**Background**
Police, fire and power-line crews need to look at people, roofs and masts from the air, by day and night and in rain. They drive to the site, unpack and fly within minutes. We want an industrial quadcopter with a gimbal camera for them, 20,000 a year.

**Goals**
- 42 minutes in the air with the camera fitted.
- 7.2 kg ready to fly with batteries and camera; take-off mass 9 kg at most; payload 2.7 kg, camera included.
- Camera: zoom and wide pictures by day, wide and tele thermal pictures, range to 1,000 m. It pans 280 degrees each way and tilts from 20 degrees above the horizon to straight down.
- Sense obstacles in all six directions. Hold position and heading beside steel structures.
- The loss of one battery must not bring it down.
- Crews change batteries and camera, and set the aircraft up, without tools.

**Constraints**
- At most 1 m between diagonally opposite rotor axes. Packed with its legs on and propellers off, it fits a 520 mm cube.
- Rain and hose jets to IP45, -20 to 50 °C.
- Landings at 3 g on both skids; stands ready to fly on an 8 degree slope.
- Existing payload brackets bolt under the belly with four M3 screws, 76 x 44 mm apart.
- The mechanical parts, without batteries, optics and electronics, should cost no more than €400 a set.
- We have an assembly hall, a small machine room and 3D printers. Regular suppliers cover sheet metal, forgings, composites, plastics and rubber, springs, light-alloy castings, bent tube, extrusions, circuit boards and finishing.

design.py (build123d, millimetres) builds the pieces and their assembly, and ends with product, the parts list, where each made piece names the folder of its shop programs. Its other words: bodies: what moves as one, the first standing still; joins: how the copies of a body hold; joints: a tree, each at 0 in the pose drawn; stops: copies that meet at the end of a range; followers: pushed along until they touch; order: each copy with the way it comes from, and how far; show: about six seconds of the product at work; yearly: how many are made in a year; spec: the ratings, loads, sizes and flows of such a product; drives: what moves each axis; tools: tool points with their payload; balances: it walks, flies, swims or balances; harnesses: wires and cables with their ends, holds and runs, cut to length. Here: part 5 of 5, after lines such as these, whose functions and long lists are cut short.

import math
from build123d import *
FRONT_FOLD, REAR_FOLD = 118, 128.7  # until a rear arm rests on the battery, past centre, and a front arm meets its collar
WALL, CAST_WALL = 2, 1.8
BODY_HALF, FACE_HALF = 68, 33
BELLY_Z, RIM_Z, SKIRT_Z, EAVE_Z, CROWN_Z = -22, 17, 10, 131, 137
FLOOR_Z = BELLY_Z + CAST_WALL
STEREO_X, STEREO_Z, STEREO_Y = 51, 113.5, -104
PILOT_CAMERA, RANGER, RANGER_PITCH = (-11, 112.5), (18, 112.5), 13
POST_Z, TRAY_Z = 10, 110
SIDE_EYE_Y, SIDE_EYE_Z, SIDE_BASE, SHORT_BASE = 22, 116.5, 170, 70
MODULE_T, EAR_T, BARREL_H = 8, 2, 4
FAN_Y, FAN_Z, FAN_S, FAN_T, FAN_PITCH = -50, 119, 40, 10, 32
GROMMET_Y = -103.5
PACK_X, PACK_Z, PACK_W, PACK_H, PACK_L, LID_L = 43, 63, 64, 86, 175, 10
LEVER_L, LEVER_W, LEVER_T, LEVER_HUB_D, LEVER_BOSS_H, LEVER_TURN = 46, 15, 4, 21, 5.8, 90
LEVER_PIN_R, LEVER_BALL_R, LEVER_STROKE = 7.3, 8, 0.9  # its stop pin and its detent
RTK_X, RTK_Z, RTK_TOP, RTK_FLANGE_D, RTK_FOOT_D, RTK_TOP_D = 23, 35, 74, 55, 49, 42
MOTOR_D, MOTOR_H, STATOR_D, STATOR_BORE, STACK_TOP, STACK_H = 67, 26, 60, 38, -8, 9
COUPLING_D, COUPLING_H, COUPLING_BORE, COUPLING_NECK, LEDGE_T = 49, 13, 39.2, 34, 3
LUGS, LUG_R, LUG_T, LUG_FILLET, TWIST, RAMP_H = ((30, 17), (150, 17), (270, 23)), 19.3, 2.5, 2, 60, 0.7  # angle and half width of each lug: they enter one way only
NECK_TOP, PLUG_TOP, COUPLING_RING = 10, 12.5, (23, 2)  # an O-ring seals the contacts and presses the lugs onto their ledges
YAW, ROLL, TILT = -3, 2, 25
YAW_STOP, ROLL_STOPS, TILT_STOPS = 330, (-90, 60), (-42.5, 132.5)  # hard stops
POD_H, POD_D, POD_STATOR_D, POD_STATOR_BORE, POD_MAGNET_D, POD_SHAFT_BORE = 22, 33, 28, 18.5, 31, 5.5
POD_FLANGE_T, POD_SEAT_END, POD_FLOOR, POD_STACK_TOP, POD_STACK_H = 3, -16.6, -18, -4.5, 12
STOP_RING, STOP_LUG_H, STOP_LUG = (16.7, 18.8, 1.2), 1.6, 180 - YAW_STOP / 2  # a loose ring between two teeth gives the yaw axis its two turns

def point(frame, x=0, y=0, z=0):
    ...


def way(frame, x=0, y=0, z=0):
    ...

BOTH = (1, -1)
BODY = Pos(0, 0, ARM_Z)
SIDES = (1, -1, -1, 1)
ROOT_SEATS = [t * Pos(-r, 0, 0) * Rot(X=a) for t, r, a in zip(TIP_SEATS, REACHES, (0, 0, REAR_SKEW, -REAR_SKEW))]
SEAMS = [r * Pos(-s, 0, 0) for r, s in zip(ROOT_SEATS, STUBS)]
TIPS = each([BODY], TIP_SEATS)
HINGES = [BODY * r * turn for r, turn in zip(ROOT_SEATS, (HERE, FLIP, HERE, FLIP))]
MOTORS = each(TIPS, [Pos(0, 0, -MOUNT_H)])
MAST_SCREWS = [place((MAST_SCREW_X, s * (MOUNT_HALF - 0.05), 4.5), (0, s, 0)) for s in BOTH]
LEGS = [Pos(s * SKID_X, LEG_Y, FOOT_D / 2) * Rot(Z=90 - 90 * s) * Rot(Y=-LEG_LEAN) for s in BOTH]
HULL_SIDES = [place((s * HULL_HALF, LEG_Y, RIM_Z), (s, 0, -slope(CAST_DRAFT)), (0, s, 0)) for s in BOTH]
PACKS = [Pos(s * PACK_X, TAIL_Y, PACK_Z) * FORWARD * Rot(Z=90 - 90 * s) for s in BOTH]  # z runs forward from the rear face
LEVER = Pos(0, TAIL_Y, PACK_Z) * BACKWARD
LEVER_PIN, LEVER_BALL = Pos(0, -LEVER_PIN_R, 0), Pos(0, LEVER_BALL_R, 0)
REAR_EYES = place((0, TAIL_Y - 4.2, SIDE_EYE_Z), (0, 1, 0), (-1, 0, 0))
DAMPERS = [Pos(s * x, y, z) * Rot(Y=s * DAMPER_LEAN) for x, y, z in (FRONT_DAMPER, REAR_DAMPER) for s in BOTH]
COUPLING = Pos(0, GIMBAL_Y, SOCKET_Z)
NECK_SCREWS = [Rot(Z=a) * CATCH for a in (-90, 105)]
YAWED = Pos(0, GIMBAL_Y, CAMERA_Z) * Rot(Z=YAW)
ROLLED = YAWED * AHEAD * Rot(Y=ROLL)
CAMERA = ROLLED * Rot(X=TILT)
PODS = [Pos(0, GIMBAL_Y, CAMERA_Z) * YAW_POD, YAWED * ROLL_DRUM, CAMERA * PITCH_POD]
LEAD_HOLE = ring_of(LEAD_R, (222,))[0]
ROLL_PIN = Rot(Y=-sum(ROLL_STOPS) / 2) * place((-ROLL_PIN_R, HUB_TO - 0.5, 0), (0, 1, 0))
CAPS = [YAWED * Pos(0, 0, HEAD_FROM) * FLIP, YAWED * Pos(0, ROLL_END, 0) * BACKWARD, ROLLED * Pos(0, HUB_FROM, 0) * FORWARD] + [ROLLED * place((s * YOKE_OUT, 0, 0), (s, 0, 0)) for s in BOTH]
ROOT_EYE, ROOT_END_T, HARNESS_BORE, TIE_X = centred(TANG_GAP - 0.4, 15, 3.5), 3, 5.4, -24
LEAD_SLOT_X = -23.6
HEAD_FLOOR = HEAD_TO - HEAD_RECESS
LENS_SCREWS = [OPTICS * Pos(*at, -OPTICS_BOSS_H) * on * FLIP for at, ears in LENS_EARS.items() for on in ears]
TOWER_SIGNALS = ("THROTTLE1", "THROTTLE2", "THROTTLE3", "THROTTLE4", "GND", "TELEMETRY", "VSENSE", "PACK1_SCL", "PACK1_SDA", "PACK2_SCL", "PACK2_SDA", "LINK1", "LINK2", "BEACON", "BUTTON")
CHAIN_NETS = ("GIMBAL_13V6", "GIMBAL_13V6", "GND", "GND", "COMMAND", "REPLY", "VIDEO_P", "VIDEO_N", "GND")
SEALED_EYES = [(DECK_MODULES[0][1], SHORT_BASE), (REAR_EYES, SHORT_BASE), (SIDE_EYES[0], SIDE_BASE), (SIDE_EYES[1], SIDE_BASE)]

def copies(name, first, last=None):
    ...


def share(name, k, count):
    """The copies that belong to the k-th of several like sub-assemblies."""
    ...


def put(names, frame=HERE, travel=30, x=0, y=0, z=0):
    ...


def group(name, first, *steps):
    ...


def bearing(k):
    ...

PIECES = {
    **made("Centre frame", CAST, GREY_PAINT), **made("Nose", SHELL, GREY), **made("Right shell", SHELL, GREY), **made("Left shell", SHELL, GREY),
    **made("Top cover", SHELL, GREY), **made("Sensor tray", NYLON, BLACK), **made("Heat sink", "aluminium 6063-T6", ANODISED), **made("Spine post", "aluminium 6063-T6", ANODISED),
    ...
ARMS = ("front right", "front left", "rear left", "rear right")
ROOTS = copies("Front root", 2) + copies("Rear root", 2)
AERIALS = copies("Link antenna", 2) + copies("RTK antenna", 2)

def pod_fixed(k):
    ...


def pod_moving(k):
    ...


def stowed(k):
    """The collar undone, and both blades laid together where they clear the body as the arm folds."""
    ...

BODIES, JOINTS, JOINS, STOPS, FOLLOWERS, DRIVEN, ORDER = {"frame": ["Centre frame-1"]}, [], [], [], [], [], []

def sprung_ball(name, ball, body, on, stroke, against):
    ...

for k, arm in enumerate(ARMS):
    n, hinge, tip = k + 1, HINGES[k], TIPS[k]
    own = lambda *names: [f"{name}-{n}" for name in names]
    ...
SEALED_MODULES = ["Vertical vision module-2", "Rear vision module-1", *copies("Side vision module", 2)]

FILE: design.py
ORDER += [
    {"put": ["Centre frame-1"]}, put(["Grommet-1", "Inlet mesh-1"]), put(["Vertical vision module-1", "Beacon-1", "Radio module-1", "Power board-1"], travel=55),
    put(copies("Belly screw", 6) + copies("Power board screw", 4), travel=45),
    *[put(f"@{arm} arm", HINGES[k], 60, x=1) for k, arm in enumerate(ARMS)], put(["Front bridge-1", "Rear bridge-1"]),
    *[put(share("Root screw", k, 4), on, 40) for k, on in enumerate(ROOT_SEATS)], put(copies("Bridge screw", 2) + copies("Rim tape", 2)),
    *[step for k, arm in enumerate(ARMS) for step in (put(f"@{arm} antenna"), *[put(f"Mast screw-{2 * k + j + 1}", TIPS[k] * on) for j, on in enumerate(MAST_SCREWS)])],
    put(copies("Cross brace", 2)), put(copies("Brace screw", 4)),
    group("tower", "Heat sink-1", put(["Vision computer-1", *copies("Board spacer", 4)], y=-1), put("Flight board-1", y=-1), put(copies("Flight board screw", 4) + copies("Sink screw", 2), y=-1),
          put(copies("Battery contact", 2), y=1), put(copies("Sink screw", 3, 6), y=1)),
    group("front eyes", "Front vision module-1", put("Pilot camera-1", y=-1), put(copies("Pilot camera screw", 2), travel=40, y=-1), put(["Pilot camera seal-1", *copies("Lens seal", 9, 12)], y=-1)),
    *[group(f"sealed eyes {k + 1}", copy, put(share("Lens seal", k, 2) + share("Ranger seal", k, 2), SEALED_EYES[k][0])) for k, copy in enumerate(SEALED_MODULES)],
    group("right shell", "Right shell-1", put("Plug seal-1", y=1), put(["Lower tail tape-1", "Upper tail tape-1"], x=-1)), group("left shell", "Left shell-1", put("Plug seal-2", y=1)),
    group("spine", "Spine post-1", put("Lever stop pin-1", y=1), put(["Lever plunger-1", "Lever plunger ball-1"], y=-1)),
    group("upper body", "@tower", put("Sensor tray-1"), put("@spine", z=-1), put(copies("Post screw", 4, 6), travel=40), put("@front eyes", travel=45), put(copies("Gel pad", 4)),
          *[put(f"@sealed eyes {n}") for n in (2, 3, 4)], put(["Inertial module-1", "Fan-1", *copies("Compass board", 2)]), put(copies("Tray screw", 8) + copies("Fan screw", 2) + copies("Compass screw", 4)),
          put("@sealed eyes 1"), put(["Beacon-2", "Power button-1", *copies("Service port", 2), "Fan shroud-1"]), put(copies("Tray screw", 9, 18) + copies("Deck seal", 2)),
          put("@right shell", travel=80, x=1), put("@left shell", travel=80, x=-1), put(copies("Spine screw", 3), travel=80, x=-1), put(copies("Seam tape", 2), y=-1)),
    put("@upper body", travel=40), put(copies("Post screw", 3), travel=45, z=-1), put(copies("Skirt screw", 2), travel=10, x=1), put(copies("Skirt screw", 3, 4), travel=10, x=-1),
    group("nose", "Nose-1", put("Pressure vent-1", y=-1)), put("@nose", travel=60, y=-1),
    group("cover", "Top cover-1", put(["Louvre mesh-1", "Eave tape-1"], z=-1), put(copies("Port cap", 2))), put("@cover"), put(copies("Cover screw", 4))]
JOINS += [["Louvre mesh-1", "Top cover-1", "glue"], ["Eave tape-1", "Top cover-1", "glue"], ["Pressure vent-1", "Nose-1", "snap"], ["Grommet-1", "Centre frame-1", "snap"],
          ["Seam tape-1", "Right shell-1", "glue"], ["Seam tape-2", "Left shell-1", "glue"], *[[c, "Centre frame-1", "glue"] for c in ["Inlet mesh-1", *copies("Rim tape", 2)]],
          *[[c, "Right shell-1", "glue"] for c in ("Lower tail tape-1", "Upper tail tape-1", "Plug seal-1")], ["Plug seal-2", "Left shell-1", "glue"],
          ["Deck seal-1", "Beacon-2", "glue"], ["Deck seal-2", "Power button-1", "glue"], ["Pilot camera seal-1", "Pilot camera-1", "glue"],
          *[[c, copy, "glue"] for k, copy in enumerate(SEALED_MODULES) for c in share("Lens seal", k, 2) + share("Ranger seal", k, 2)], *[[c, "Front vision module-1", "glue"] for c in copies("Lens seal", 9, 12)],
          ["Fan shroud-1", "Fan-1", "press"], ["Lever stop pin-1", "Spine post-1", "press"], *[[c, "Top cover-1", "snap"] for c in copies("Port cap", 2)],
          *[[c, other, "glue"] for c in copies("Gel pad", 4) for other in ("Sensor tray-1", "Inertial module-1")]]

# The legs come off by hand at their collars, but are listed as part of the frame
for k, side in enumerate(("right", "left")):
    n, leg = k + 1, LEGS[k]
    own = lambda *names: [f"{name}-{n}" for name in names]
    BODIES[f"{side} battery"] = own("Battery case", "Battery lid", "Battery cells")
    JOINTS.append({"name": f"{side} battery", "type": "slide", "on": "frame", "moves": f"{side} battery", "at": point(BODY * PACKS[k], z=PACK_L / 2), "axis": [0, 1, 0], "range": [0, PACK_L + 15],
                   "comes_out": True, "after": {"battery lever": LEVER_TURN}})
    STOPS.append({"joint": f"{side} battery", "at": 0, "between": [f"Battery case-{n}", f"{side.capitalize()} shell-1"]})
    JOINS += [[*own("Battery lid", "Battery case"), "weld"], [*own("Battery cells", "Battery case"), "glue"], [*own("Key pin", "Leg socket"), "press"], [*own("Leg plug", "Strut"), "glue"],
              [*own("Strut pin", "Leg plug"), "press"], [*own("Strut", "Tee"), "glue"], [*own("Tee", "Skid"), "clamp"], *[[c, f"Skid-{n}", "press"] for c in share("Skid cap", k, 2)]]
    ORDER += [
        group(f"{side} socket", f"Leg socket-{n}", put(own("Key pin"), leg, 40, y=1)), put(f"@{side} socket", HULL_SIDES[k]), put(share("Leg socket screw", k, 4), HULL_SIDES[k]),
        group(f"{side} plug", f"Leg plug-{n}", put(own("Strut pin"), leg, x=1)),
        group(f"{side} leg", f"Tee-{n}", put(own("Skid"), travel=200, y=1), put(share("Tee screw", k, 4), leg), put(share("Tee nut", k, 4), leg, z=-1),
              put(f"Skid cap-{2 * n - 1}", leg, 45, y=1), put(f"Skid cap-{2 * n}", leg, 45, y=-1),
              put(own("Strut"), leg, 55), put(own("Leg collar"), leg), put(f"@{side} plug", leg, 55)),
        put(f"@{side} leg", leg, 40, z=-1),
        group(f"{side} battery", f"Battery case-{n}", put(own("Battery cells"), travel=185, y=1), put(own("Battery lid"), y=1))]

BODIES["battery lever"] = ["Battery lever-1"]
BODIES["yaw arm"] = ["Yaw arm-1", "Yaw arm cover-1", *copies("Drum cap", 2), *pod_moving(0), *pod_fixed(1)]
BODIES["yaw stop ring"] = ["Yaw stop ring-1"]
BODIES["roll yoke"] = ["Roll yoke-1", *copies("Gimbal stop pin", 2), *copies("Yoke cover", 2), *copies("Drum cap", 3, 5), "Idler pin-1", *copies("Idler screw", 3), "Bearing inner ring-15", *pod_moving(1), *pod_moving(2)]
LENSES = ["Zoom camera-1", "Wide camera-1", "Wide thermal camera-1", "Tele thermal camera-1", "Rangefinder-1"]
BODIES["camera"] = ["Camera case-1", "Camera back-1", *copies("Camera screw", 4), *LENSES, "Image module-1", "Camera thermal pad-1", *copies("Image module screw", 2), "Pitch can-1", *copies("Can screw", 3),
                    "Camera gasket-1", "Lens gasket-1", *copies("Lens screw", len(LENS_SCREWS)), "Bearing outer ring-15", *pod_fixed(2)]
GIMBAL_RANGES = {"yaw": [-YAW_STOP - YAW, YAW_STOP - YAW], "roll": [stop - ROLL for stop in ROLL_STOPS], "pitch": [TILT - stop for stop in TILT_STOPS[::-1]]}
JOINTS += [
    {"name": "battery lever", "type": "hinge", "on": "frame", "moves": "battery lever", "at": point(BODY * LEVER), "axis": [0, 1, 0], "range": [0, LEVER_TURN],
     "holds_by": ["Lever plunger ball-1", "Battery lever-1"]},
    # At power-up the yaw axis runs onto a stop, and so learns its turn; in use the controller keeps 10 degrees off the stops of yaw and 12.5 off those of pitch
    {"name": "gimbal yaw", "type": "hinge", "on": "frame", "moves": "yaw arm", "at": point(PODS[0], z=-8), "axis": [0, 0, 1], "range": GIMBAL_RANGES["yaw"]},
    {"name": "yaw stop ring", "type": "hinge", "on": "yaw arm", "moves": "yaw stop ring", "at": point(YAWED, z=HEAD_FLOOR + STOP_LUG_H), "axis": [0, 0, 1], "range": [-YAW_STOP / 2, YAW_STOP / 2]},
    {"name": "gimbal roll", "type": "hinge", "on": "yaw arm", "moves": "roll yoke", "at": point(PODS[1], z=-8), "axis": way(YAWED, y=1), "range": GIMBAL_RANGES["roll"]},
    {"name": "gimbal pitch", "type": "hinge", "on": "roll yoke", "moves": "camera", "at": point(PODS[2], z=-8), "axis": way(ROLLED, x=-1), "range": GIMBAL_RANGES["pitch"]}]
sprung_ball("lever ball", "Lever plunger ball-1", "frame", BODY * LEVER * LEVER_BALL, LEVER_STROKE, "Battery lever-1")
FOLLOWERS.append({"joint": "yaw stop ring", "between": ["Yaw stop ring-1", "Yaw housing-1"], "pushed": True})
STOPS += [{"joint": "battery lever", "at": at, "between": ["Battery lever-1", "Lever stop pin-1"]} for at in (0, LEVER_TURN)]
STOPS += [{"joint": "yaw stop ring", "at": s * YAW_STOP / 2, "between": ["Yaw stop ring-1", "Yaw arm-1"]} for s in BOTH]
STOPS += [{"joint": f"gimbal {axis}", "at": at, "between": [f"Gimbal stop pin-{n}", other]} for n, axis, other in ((1, "roll", "Yaw arm-1"), (2, "pitch", "Camera case-1")) for at in GIMBAL_RANGES[axis]]
for k, axis in enumerate(("yaw", "roll", "pitch")):
    n, pod = k + 1, PODS[k]
    own = lambda *names: [f"{name}-{n}" for name in names]
    DRIVEN.append({"joint": f"gimbal {axis}", "by": own("Gimbal stator", "Gimbal magnet ring"), "rated": 0.15, "peak": 0.25, "speed": 90})
    JOINS += [[*own("Gimbal stator", "Gimbal motor base"), "glue"], [*own("Gimbal magnet ring", "Gimbal motor bell"), "glue"], [*own("Hollow shaft", "Gimbal motor bell"), "press"],
              [*own("Encoder ring", "Shaft nut"), "glue"], [*own("Encoder ring", "Hollow shaft"), "glue"],
              *[[c, f"Gimbal motor base-{n}", "glue"] for c in share("Bearing outer ring", k + 4, 2)],
              *[[c, f"Hollow shaft-{n}", "press"] for c in share("Bearing inner ring", k + 4, 2)]]
    ORDER += [
        group(f"{axis} bell", f"Gimbal motor bell-{n}", put(own("Gimbal magnet ring"), pod), put(own("Hollow shaft"), pod, z=-1)),
        group(f"{axis} motor", f"Gimbal motor base-{n}", put(bearing(2 * n + 7), pod), put([f"Bearing spacer-{n + 4}", *own("Bearing wave washer")], pod), put(bearing(2 * n + 8), pod),
              put(own("Gimbal stator"), pod, z=-1), put(f"@{axis} bell", pod, z=-1), put(own("Shaft nut"), pod), put(own("Encoder ring"), pod)),
        group(f"{axis} drive", ("Yaw housing-1", "Yaw arm-1", "Pitch can-1")[k], put(f"@{axis} motor", pod, z=-1), put(share("Gimbal base screw", k, 3) + share("Board spacer", k + 2, 2), pod),
              put(own("Gimbal drive board"), pod), put(share("Gimbal board screw", k, 2), pod))]
JOINS += [["Bearing outer ring-15", "Camera case-1", "glue"], ["Bearing inner ring-15", "Idler pin-1", "glue"], ["Contact disc-1", "Contact lid-1", "glue"], ["Spring contact block-1", "Socket lid-1", "glue"],
          ["Camera thermal pad-1", "Image module-1", "glue"], *[[c, "Yaw arm-1", "glue"] for c in ["Yaw arm cover-1", *copies("Drum cap", 2)]],
          *[[c, "Roll yoke-1", "glue"] for c in copies("Yoke cover", 2) + copies("Drum cap", 3, 5)], *[[c, "Roll yoke-1", "press"] for c in copies("Gimbal stop pin", 2)],
          *[[f"Drop pin washer-{n}", f"Drop pin-{n}", "press"] for n in range(1, 5)],
          *[[f"Damper-{k + 1}", other, "snap"] for k in range(4) for other in ("Damper plate-1", "Rear truss-1" if k > 1 else "Front truss-1")]]
ORDER += [
    group("mount", "Front truss-1", put(copies("Truss standoff", 2), y=1), put(copies("Truss screw", 2), y=-1), put("Rear truss-1", y=1), put(copies("Truss screw", 3, 4), y=1)),
    put("@mount", travel=40, z=-1), put(copies("Truss screw", 5, 6), y=-1), put(copies("Hanger screw", 2), z=-1),
    group("socket lid", "Socket lid-1", put("Spring contact block-1")), group("gimbal socket", "Damper plate-1", put("@socket lid"), put(copies("Socket lid screw", 4))),
    *[put(f"Damper-{k + 1}", on, 20, z=-1) for k, on in enumerate(DAMPERS)], put("@gimbal socket", travel=60, z=-1),
    *[step for k, on in enumerate(DAMPERS) for step in (put(f"Drop pin-{k + 1}", on, 40, z=-1), put(f"Drop pin washer-{k + 1}", on, 11))],
    group("zoom", "Zoom camera-1", put("Image module-1", CAMERA, y=1), put(copies("Image module screw", 2) + ["Camera thermal pad-1"], CAMERA, y=1)),
    group("camera", "Camera case-1", put(bearing(15), CAMERA, x=-1), put("Lens gasket-1", CAMERA, 115, y=1), put(LENSES[1:], CAMERA, 115, y=1),
          put(copies("Lens screw", 4, len(LENS_SCREWS)), CAMERA, 115, y=1), put("@zoom", CAMERA, 115, y=1), put(copies("Lens screw", 3), CAMERA, 115, y=1), put("@pitch drive", CAMERA, x=1),
          put(copies("Can screw", 3), CAMERA, x=1), put("Camera gasket-1", CAMERA, y=1), put("Camera back-1", CAMERA, y=1), put(copies("Camera screw", 4), CAMERA, y=1)),
    group("coupling", "Contact lid-1", put("Contact disc-1"), put("Coupling O-ring-1")),
    group("yoke", "Roll yoke-1", put("Gimbal stop pin-1", ROLLED * ROLL_PIN)),
    group("gimbal", "@roll drive", put("Yaw stop ring-1"), put("@yaw drive"), put(share("Gimbal bell screw", 0, 3), z=-1), put("@yoke", YAWED, y=-1), put(share("Gimbal bell screw", 1, 3), YAWED, y=-1),
          {"put": ["@camera"], "path": [way(ROLLED, x=-1.15), way(ROLLED, y=-120)]}, put(share("Gimbal bell screw", 2, 3), ROLLED, x=1), put("Idler pin-1", ROLLED, x=-1),
          put(copies("Idler screw", 3) + ["Gimbal stop pin-2"], ROLLED, x=-1), put("@coupling"), *[put(f"Contact lid screw-{k + 1}", on) for k, on in enumerate(NECK_SCREWS)],
          put("Yaw arm cover-1", YAWED, x=1), put(copies("Yoke cover", 2), ROLLED, z=-1), *[put(f"Drum cap-{k + 1}", on, 5) for k, on in enumerate(CAPS) if k != 2],
          {"put": ["Drum cap-3"], "path": [way(ROLLED, y=-1.5), way(ROLLED, z=-60)]}),
    # The gimbal comes off by hand (pull the plunger, twist it back), but its housing and the plunger are listed as part of the frame
    {**put("@gimbal", z=-1), "turn": {"at": point(COUPLING), "axis": [0, 0, 1], "angle": -TWIST}}, put("Index plunger-1", travel=15, y=1),
    *[put(f"@{arm} propeller", z=-1) for arm in ARMS], put(copies("Propeller screw", 8), z=-1),
    put("@right battery", travel=PACK_L + 20, y=1), put("@left battery", travel=PACK_L + 20, y=1), put("Battery lever-1", y=1), put("Lever wave washer-1", y=1), put("Lever screw-1", y=1)]

# ---- Wiring
# Rails: both packs feed VBAT (52.8 V; 36 A with all rotors at rated torque) on the power board, and take the rotors' braking current back. Each arm has a 20 A fuse.
# The power board makes 13.6 V (1.9 A) for the gimbal and 12 V (2.8 A) for computer, cameras, radio, beacons and fan, each branch behind a fuse.
# The flight board makes 5 V (0.3 A) for itself and the inertial module from either rail. Each board with a controller makes its 3.3 V (0.1 A), a drive board also 12 V (0.1 A) for its gates.
# There is no wired stop: the flight board stops the drives. The button wakes the packs, whose own boards fuse, pre-charge and switch their output.
# Pack leads are rated for one pack flying alone in wind (40 A), arm leads (8.6 A) and motor leads (10 A) for rated torque; the drives hold the peak to 18 A.
# Each rotor motor hangs on the drive board above it, fed and commanded through its arm. Each gimbal motor hangs on the board behind it, which also reads its encoder ring; one chain joins the three.
# Inertial module, compasses, fan, upper beacon and button go to the flight board; the lower beacon to the power board; vision modules, pilot camera, ports and radio to the vision computer; the zoom camera is stacked on the image module.
CUT = {  # free lengths, stretch by stretch; right and left are alike
    "front arm": (19, 39, 425, 30, 55, 90, 105, 55, 50), "rear arm": (28, 36, 375, 30, 55, 19, 55, 60), "front motor": (19,), "rear motor": (19,), "pack": (140,), "pack data": (125,),
    "tower supply": (130,), "tower signals": (125,), "computer": (43,), "lower beacon": (85,), "gimbal feed": (80,), "compass": (130, 48, 80),
    "inertial module": (125, 80), "upper beacon": (125, 55), "button": (140, 136), "fan": (125,), "rear vision": (60, 80, 82), "upward vision": (62, 95), "port": (60, 70), "vision": (60, 37),
    "radio": (133, 120), "downward vision": (133, 85), "front vision": (70,), "pilot camera": (29,),
    "gimbal inlet": (55,), "yaw to roll": (220,), "roll to pitch": (265,), "image module": (70,), "yaw motor": (38,), "roll motor": (38,), "pitch motor": (38,),
    "wide camera": (90,), "wide thermal camera": (85,), "tele thermal camera": (75,), "rangefinder": (80,)}
HARNESSES = []


def jack(board, ref, **more):
    return {"board": board, "ref": ref, **more}


def outlet(copy, by, frame, at, out, row=(1, 0, 0), **more):
    return {"on": copy, "by": by, "at": point(frame, *at), "out": way(frame, *out), "row": way(frame, *row), **more}


def hold(frame, at, along=(0, 1, 0), **by):
    return {"at": point(frame, *at), "along": way(frame, *along), **by}


def taped(copy, at):
    return hold(BODY, at, by="tape", on=copy)


def led(frame, *spots, side=1):
    return [point(frame, side * x, y, z) for x, y, z in spots]


def straight(*wires):
    """(net, wire, amps) from pin 1 onward, alike at both ends."""
    return [[net, f"a.{pin}", f"b.{pin}", wire, amps] for pin, (net, wire, amps) in enumerate(wires, 1)]


def signals(*nets, size="AWG28"):
    colours = ("white", "yellow", "green", "blue", "grey", "orange", "violet", "brown", "pink")
    return [(net, f"{size} PTFE {'black' if net == 'GND' else colour}", 0.02) for net, colour in zip(nets, 2 * colours)]


def supply(rail, amps):
    return [(rail, "AWG28 PTFE red", amps), ("GND", "AWG28 PTFE black", amps)]


def chain(size, amps, pair_mm2, pair_d):
    """The gimbal's supply on two pairs of wires, its commands, and its video."""
    return {"wires": straight(*[(net, f"{size} flex PTFE {'black' if net == 'GND' else 'red'}", amps / 2) for net in CHAIN_NETS[:4]], *signals(*CHAIN_NETS[4:6], size="AWG30 flex")),
            "cables": [{"kind": f"2x{pair_mm2} screened twisted pair, 90 ohm, flex PTFE", "d": pair_d, "from": "a", "to": "b", "cores": VIDEO_CORES}]}


def harness(name, after, ends, *runs, holds=None, cover=None, **conductors):
    holds, lengths = holds or {}, iter(CUT[name.replace("right ", "").replace("left ", "")])
    runs = [[v for stop in run[:-1] for v in ([stop, next(lengths)] if isinstance(stop, str) else [stop])] + run[-1:] for run in runs]
    HARNESSES.append({"name": name, "after": after, "ends": ends, "holds": holds, "runs": [{"via": runs[0], "cover": cover}, *runs[1:]] if cover else runs, **conductors})


def link(name, after, a, b, stops=(), **more):
    harness(name, after, {"a": a, "b": b}, ["a", *stops, "b"], **more)


UP, DOWN, FORE, AFT = (0, 0, 1), (0, 0, -1), (0, -1, 0), (0, 1, 0)
SUPPLY, CONTROL, VISION, TOWER = "Power board-1", "Flight board-1", "Vision computer-1", "@upper body"
TOWER_RETURN = [("GND", "AWG24 silicone black", 1.6)]
VIDEO_CORES = [["VIDEO_P", "7", "7", "green", 0.02], ["VIDEO_N", "8", "8", "white", 0.02], ["GND", "9", "9", "screen", 0.02]]
INLET, CHAIN = chain("AWG28", 1.9, 0.05, 1.3), chain("AWG30", 1.5, 0.03, 1.1)  # before and behind the yaw drive
USB_CORES = [["+5V", "1", "1", "red", 0.8], ["D-", "2", "2", "white", 0.02], ["D+", "3", "3", "green", 0.02], ["GND", "4", "4", "black", 0.8]]
USB, USB_PLUG = [{"kind": "4x0.05 screened USB cable", "d": 1.6, "from": "a", "to": "b", "cores": USB_CORES}], "JST SH 4"
ON_FLOOR, ON_TRAY = FLOOR_Z + 1, TRAY_Z + WALL + 1.1

for k, (arm, s) in enumerate(zip(ARMS, SIDES)):
    n, tip, seam, hinge, drive = k + 1, TIPS[k], BODY * SEAMS[k], HINGES[k], f"Drive board-{k + 1}"
    if k < 2:
        fork, aerial, socket, leaves = (s * 8, -64, -4), (19.5, 0, 25), (s * 19, 57, FLOOR_Z + MODULE_T), (s, 0, 0)
        signal, coax = led(BODY, (10 + 3 * s, -21, 1), (10, -42, 0), side=s), [*led(BODY, (42, 56, -10), (53, 42, -15), side=s), "tape", *led(BODY, (53, -30, -18), (44, -41, -17.5), (22, -42, -17.5), (12, -54, -14), side=s)]
    else:
        fork, aerial, socket, leaves = (s * 11, 70, -3), (19, 0, RTK_Z), (s * 2.5, 56, FLOOR_Z + MODULE_T), AFT
        signal, coax = led(BODY, (23, 33, 1), (14, 54, 0), side=s), []
    slack = [(100 + 18 * j, 7.5 * math.cos(j * math.pi / 2), 7.5 * math.sin(j * math.pi / 2)) for j in range(9)]  # a loose coil in the tube pays out as the arm folds
    harness(f"{arm} arm", f"@{arm} motor",
            {"power": jack(SUPPLY, f"J{n + 2}", after=f"@{arm} arm"), "signal": jack(SUPPLY, f"J{n + 6}", after=f"@{arm} arm"),
             "radio": outlet("Radio module-1", "U.FL", BODY, socket, UP, AFT if k < 2 else (1, 0, 0), exit=list(leaves), after=f"@{arm} arm"),
             "feed": jack(drive, "J1", fitted_in_place=True), "control": jack(drive, "J3"), "aerial": outlet(AERIALS[k], "lead", tip, aerial, DOWN, after=f"@{arm} antenna")},
            ["power", "fork", "tie", *led(seam, (ROOT_END_T, 0, 0)), *led(hinge, (-10, 0, 0), (40, 0, 0), (78, 0, 0), *slack), "tip", *led(tip, (3, 0, 5)), "feed"], ["signal", *signal, "fork"], ["radio", *coax, "fork"],
            ["tip", *led(tip, (2, 5, 1), (14, 6, 0), (23, 2, -7)), "control"], ["tip", *led(tip, (3, -5, 5), (15, -3, 12)), "aerial"],
            holds={"fork": hold(BODY, fork), "tie": hold(seam, (-24, 2.4, 0), (1, 0, 0), tie=ROOTS[k]), "tip": hold(tip, (-14, 0, 2), (1, 0, 0)),
                   **({"tape": taped("Centre frame-1", (s * 53, 0, ON_FLOOR))} if k < 2 else {})},
            wires=[[f"ARM{n}>VBAT", "power.2", "feed.2", "AWG16 flex PTFE red", 8.6], ["GND", "power.1", "feed.1", "AWG16 flex PTFE black", 8.6],
                   *[[net, f"signal.{pin}", f"control.{pin}", wire, amps] for pin, (net, wire, amps) in enumerate(signals(f"THROTTLE{n}>THROTTLE", "GND", "TELEMETRY"), 1)]],
            cables=[{"kind": "coax", "d": 1.13, "from": "radio", "to": "aerial"}], cover="braid")
    link(f"{arm} motor", drive, outlet(f"Motor stator-{n}", "lead", MOTORS[k], (LEAD_SLOT_X, 0, STACK_TOP + 2.3), UP, AFT, pitch=2.8), jack(drive, "J2", out=way(tip, x=-2, z=1)),
         led(MOTORS[k], (LEAD_SLOT_X, 0, 0), (LEAD_SLOT_X + 2, 0, 4.2), (LEAD_SLOT_X + 6, 0, 6)),
         wires=straight(*[(f"PHASE_{leg}", f"AWG18 silicone {colour}", 10) for leg, colour in zip("ABC", ("yellow", "blue", "black"))]))

for n, (side, s) in enumerate(zip(("right", "left"), BOTH), 1):
    contact = f"Battery contact-{n}"
    link(f"{side} pack", contact, outlet(contact, "lead", BODY, (s * 27, -52, PACK_Z - 10), DOWN, (0, s, 0), pitch=5), jack(SUPPLY, f"J{n}", keyed="label"),
         led(BODY, (36, -52, 42), (57, -52, 32), (50, -52, 17), (31, -54, 13), (28, -61, 1), side=s),  # slack, to plug in before the upper body is lowered
         wires=straight(("GND", "AWG12 silicone black", 40), (f"PACK{n}", "AWG12 silicone red", 40)))
    link(f"{side} pack data", contact, outlet(contact, "lead", BODY, (s * 36.5, -47, PACK_Z), (s, 0, 0), AFT, pitch=1.25), jack(SUPPLY, f"J{n + 13}", keyed="label"),
         led(BODY, (60, -46, 58), (63, -46, 14), (58, -30, 8), (44, -20, 6), side=s), wires=straight(*signals(f"PACK{n}_SCL", f"PACK{n}_SDA", "BUTTON")))
    link(f"{side} compass", f"Compass board-{n}", jack(CONTROL, f"J{n + 8}", keyed="label"), jack(f"Compass board-{n}", "J1"),
         [*led(BODY, (25, -88, 52), (32, -90, 92), (33, -74, 106), (34, -73, 116), (40, -62, 117), side=s), "tape", "rear tape", *led(BODY, (44, 55, 121), (39, 69, 128), side=s)],
         holds={"tape": taped("Sensor tray-1", (s * 42, -36, ON_TRAY)), "rear tape": taped("Sensor tray-1", (s * 45.5, 10, ON_TRAY))}, wires=straight(*supply("COMPASS_3V3>+3V3", 0.01), *signals(f"SCL{n}>SCL", f"SDA{n}>SDA")))

link("tower supply", SUPPLY, jack(SUPPLY, "J12"), jack(CONTROL, "J1", after=TOWER), led(BODY, (-2, -2, 8), (-14, -25, 8), (-15, -55, 4), (-12, -72, 3), (-11, -84, 9.5), (-16, -88, 17)),
     wires=straight(*[("+12V", "AWG24 silicone red", 1.4)] * 2, *TOWER_RETURN * 3, ("+13V6", "AWG24 silicone orange", 1.9)))
link("tower signals", SUPPLY, jack(SUPPLY, "J11"), jack(CONTROL, "J2", after=TOWER), led(BODY, (2, -10, 4), (14, -28, 7), (15, -55, 4), (12, -72, 3), (11, -84, 9.5), (16, -87, 17)),
     cover="braid", wires=straight(*signals(*TOWER_SIGNALS)))
link("computer", CONTROL, jack(CONTROL, "J3"), outlet(VISION, "JST PH 8", BODY, (-9, -77, 68), FORE), led(BODY, (-9, -90, 50), (-9, -94, 58), (-9, -90, 66)),
     wires=straight(*[("COMPUTER_12V", "AWG24 silicone red", 1.2)] * 2, *TOWER_RETURN * 2, *signals("COMPUTER_TX", "COMPUTER_RX")),
     cables=[{"kind": "2x0.08 twisted pair, 90 ohm", "d": 1.6, "from": "a", "to": "b", "cores": VIDEO_CORES[:2]}])
link("lower beacon", SUPPLY, jack(SUPPLY, "J13"), outlet("Beacon-1", "lead", BODY, (0, 89, FLOOR_Z + MODULE_T), UP, pitch=1), led(BODY, (-34, 33, 3), (-22, 58, 2), (-4, 80, -6)),
     wires=straight(*supply("AUX_12V", 0.2), *signals("BEACON")))
link("gimbal feed", TOWER, jack(CONTROL, "J4", fitted_in_place=True), outlet("Spring contact block-1", "lead", COUPLING, (0, 0, COUPLING_H + WALL + 2.5), UP, pitch=0.8, after="@gimbal socket"),
     led(BODY, (-2, -86, 14), (0, -89, 4), (0, -101, -4), (0, GROMMET_Y, BELLY_Z + 6), (0, GROMMET_Y, BELLY_Z - 4)), cover="sleeve", **INLET)

# Up through the tray's cable ways: name, board plug, unit, where and which way its lead leaves, lane on the tray, the way beyond it, wires
for name, ref, copy, at, out, lane, beyond, wires in (
        ("inertial module", "J5", "Inertial module-1", (15, 26, 121), (1, 0, 0), 26, [(26, 18, 119)], supply("+5V", 0.2) + signals("IMU_TX", "IMU_RX")),
        ("upper beacon", "J7", "Beacon-2", (0, -9, 129), FORE, -24.5, [(-22, -24, 120), (-6, -20, 127)], supply("AUX_12V", 0.2) + signals("BEACON")),
        ("button", "J8", "Power button-1", (-5, 83, 129), FORE, -27, [(-26, 0, 118), (-25, 40, 119), (-12, 72, 122)], signals("BUTTON", "GND"))):
    x, y = (26, -82) if ref != "J8" else (30, -86)
    link(name, copy, jack(CONTROL, ref, keyed="label"), outlet(copy, "lead", BODY, at, out, (0, 1, 0) if out[0] else (1, 0, 0), pitch=1),
         [*led(BODY, (30, y, 46), (x, y, 92), (x + 2, -74, 106), (x + 2, -73, 116), (abs(lane), -60, 116), side=math.copysign(1, lane)), "tape", *led(BODY, *beyond)],
         holds={"tape": taped("Sensor tray-1", (lane, -40, ON_TRAY))}, wires=straight(*wires))
link("fan", "Fan-1", jack(CONTROL, "J6"), outlet("Fan-1", "lead", BODY, (FAN_S / 2, -61, 123), (1, 0, 0), AFT, pitch=1), led(BODY, (30, -86, 46), (30, -86, 92), (32, -74, 106), (32, -74, 116), (29, -65, 123)),
     wires=straight(("AUX_12V", "AWG28 PTFE red", 0.1), ("FAN", "AWG28 PTFE black", 0.1)))

# From the vision computer: name, unit, its socket, side, place among the three cables of that side, the way beyond the tape
for name, copy, at, out, s, j, beyond in (
        ("rear vision", "Rear vision module-1", (34, REAR_EYES.position.Y - MODULE_T, SIDE_EYE_Z), FORE, 1, 0, []), ("upward vision", "Vertical vision module-2", (-30, 52, 129), FORE, -1, 0, [(30, 10, 115)]),
        *[(f"{side} port", f"Service port-{n}", (s * 36, 22, 125), DOWN, s, 1, [(33, 6, 114)]) for n, side, s in ((1, "right", 1), (2, "left", -1))],
        *[(f"{side} vision", f"Side vision module-{n}", (s * (BODY_HALF - BARREL_H - MODULE_T), -14, SIDE_EYE_Z), (-s, 0, 0), s, 2, [(40, -20, 115)]) for n, side, s in ((1, "right", 1), (2, "left", -1))]):
    link(name, f"@sealed eyes {SEALED_MODULES.index(copy) + 1}" if copy in SEALED_MODULES else copy, outlet(VISION, USB_PLUG, BODY, (s * (18 + 7 * j), -71, 92), UP),
         outlet(copy, "lead", BODY, at, out, (0, 1, 0) if out[0] else (1, 0, 0)),
         [*led(BODY, (27 + 3 * j, -69.5, 110), (28 + 3 * j, -62, 119), side=s), "tape", *(led(BODY, *beyond, side=s) or ["rear tape", *led(BODY, (27, 85, 114))])],
         holds={"tape": taped("Sensor tray-1", (s * (30 + 3 * j), -36, ON_TRAY)), **({} if beyond else {"rear tape": taped("Sensor tray-1", (28, 42, ON_TRAY))})}, cables=USB)
for name, copy, at, s, beyond in (("radio", "Radio module-1", (19, 68), 1, [(55, 40, -8), (42, 58, 0), (27, 66, 0)]), ("downward vision", "Vertical vision module-1", (-36, 46), -1, [(55, 22, -8), (44, 38, 0)])):
    link(name, SUPPLY, outlet(VISION, USB_PLUG, BODY, (s * 36, -72, 62), (s, 0, 0), UP, after=TOWER), outlet(copy, "lead", BODY, (*at, FLOOR_Z + MODULE_T), UP),
         [*led(BODY, (50, -72, 52), (52, -64.5, 16), (53, -63, 2), (55, -46, -17), side=s), "tape", *led(BODY, *beyond, side=s)], holds={"tape": taped("Centre frame-1", (s * 56, -16, ON_FLOOR))}, cables=USB)
link("front vision", "@front eyes", outlet(VISION, USB_PLUG, BODY, (8, -77, 84), FORE), outlet("Front vision module-1", "lead", BODY, (42, -84, STEREO_Z - 6.5), DOWN),
     led(BODY, (12, -93, 84), (32, -94, 86), (41, -86, 96)), cables=USB)
link("pilot camera", "@front eyes", outlet(VISION, USB_PLUG, BODY, (PILOT_CAMERA[0], -77, 84), FORE), outlet("Pilot camera-1", "lead", BODY, (PILOT_CAMERA[0], -96, PILOT_CAMERA[1] - 10), DOWN), cables=USB)

# The gimbal's chain twists along each hollow shaft, as far as the hard stops let it; its loose wires lie free in the yaw arm, so that the twist spreads
AXIS_BOARDS, DOWN_THE_SHAFT = copies("Gimbal drive board", 3), [(0, 9, 17), (0, 4, 19), (0, 0, 14), (0, 0, 0), (0, 0, -POD_H - 2)]

link("gimbal inlet", AXIS_BOARDS[0], jack(AXIS_BOARDS[0], "J2"), outlet("Contact disc-1", "solder", COUPLING, (0, -1, PLUG_TOP - 3.6), FORE, pitch=1, after="@coupling"),
     led(PODS[0], (5, 4, 17), (11, 0, 14), (9, -7, 12), (2, -12, 13), (0, -9, 18)), **INLET)  # slack, to plug in before the lid goes on
link("yaw to roll", "@yaw drive", jack(AXIS_BOARDS[0], "J1", fitted_in_place=True), jack(AXIS_BOARDS[1], "J2"),
     [*led(PODS[0], *DOWN_THE_SHAFT), *led(YAWED, (0, 7, 88.5), (0, 18, 90), (0, 30, 91), (0, 88, 63), (0, 97, 48), (0, 102.5, 19))], **CHAIN)
link("roll to pitch", "@pitch drive", jack(AXIS_BOARDS[1], "J1", fitted_in_place=True, after="@camera"), jack(AXIS_BOARDS[2], "J1"),
     [*led(PODS[1], *DOWN_THE_SHAFT), *led(ROLLED, (6, 74, 0), (40, 75, 0), (56, 69, 0), (61, 54, 0), (62, 8, 0)), *led(PODS[2], *DOWN_THE_SHAFT[::-1])], **CHAIN)
link("image module", "@zoom", jack(AXIS_BOARDS[2], "J2"), outlet("Image module-1", "JST SH 9", CAMERA, (-2, 49, -12), (1, 0, 0), UP), led(CAMERA, (13, 7, -6), (15, 22, -11), (14, 44, -12)), **CHAIN)
for k, axis in enumerate(("yaw", "roll", "pitch")):
    link(f"{axis} motor", AXIS_BOARDS[k], outlet(f"Gimbal stator-{k + 1}", "lead", PODS[k] * LEAD_HOLE, (0, 0, POD_STACK_TOP + 1.1), UP, AFT, pitch=0.9), jack(AXIS_BOARDS[k], "J3", fitted_in_place=True),
         led(PODS[k] * LEAD_HOLE, (0, 0, 8)) + led(PODS[k], (-9, -5, 15), (-9, 3, 16)), wires=straight(*[(f"PHASE_{leg}", f"AWG30 PTFE {colour}", 0.8) for leg, colour in zip("ABC", ("yellow", "blue", "black"))]))
for copy, at, socket, out, stops in (
        (LENSES[1], (0, -32.5, 17), (-10, 45, 0), UP, [(-9, 32, 16)]), (LENSES[2], (-26, -24.5, 21), (-34, 45, 0), UP, [(-33, 32, 17)]),
        (LENSES[3], (16, -19.5, -22), (-2, 41, -20), (1, 0, 0), [(13, 28, -21)]), (LENSES[4], (18, -22.5, 17), (-2, 41, -4), (1, 0, 0), [(12, 8, 14), (12, 30, -1)])):
    link(copy[:-2].lower(), "@zoom", outlet(copy, "lead", CAMERA, at, AFT), outlet("Image module-1", USB_PLUG, CAMERA, socket, out, AFT), led(CAMERA, *stops), cables=USB)


def flying(turns, **gimbal):
    return {"move": {**{f"{arm} rotor": 360 * turns for arm in ARMS}, **{f"gimbal {axis}": angle for axis, angle in gimbal.items()}}, "seconds": 1.5, "steady": True}


FLIGHT_TURNS = 16
STOWED = {joint: angle + 360 * FLIGHT_TURNS * joint.endswith("rotor") for k in range(4) for joint, angle in stowed(k).items()}
PACKING = [STOWED, {f"{arm} fold": REAR_FOLD for arm in ARMS[2:]}, {f"{arm} fold": FRONT_FOLD for arm in ARMS[:2]}]
UNPACKING = [{joint: 360 * FLIGHT_TURNS * joint.endswith("rotor") for joint in step} for step in PACKING[::-1]]

product = {
    "name": "Industrial folding quadcopter drone with gimbal camera",
    "yearly": 20000,
    "pieces": PIECES, "bodies": BODIES, "joins": JOINS, "joints": JOINTS, "stops": STOPS, "followers": FOLLOWERS, "drives": DRIVEN, "order": ORDER, "harnesses": HARNESSES,
    "tools": [{"on": "Centre frame-1", "at": point(BODY, z=BELLY_Z), "payload_kg": 2.7}],  # amid the belly's four holes; the 2.7 kg include the gimbal camera
    "balances": True,  # it flies. On its skids it stands on a 10 degree slope, but on less than 7 with only the rear arms folded and the packs out
    "show": [flying(4, yaw=-170, pitch=25), flying(8, yaw=0, roll=-30, pitch=-65), flying(12, yaw=170, roll=25, pitch=45), flying(FLIGHT_TURNS, yaw=0, roll=0, pitch=0),
             *[{"move": step, "seconds": 1} for step in PACKING + UNPACKING]],
    "spec": {"grams": 7180, "size": [None, None, 430], "volts": 52.8, "run_hours": 0.7, "ip": 45, "use": "outdoor", "celsius": [-20, 50], "rpm": 3000},
}
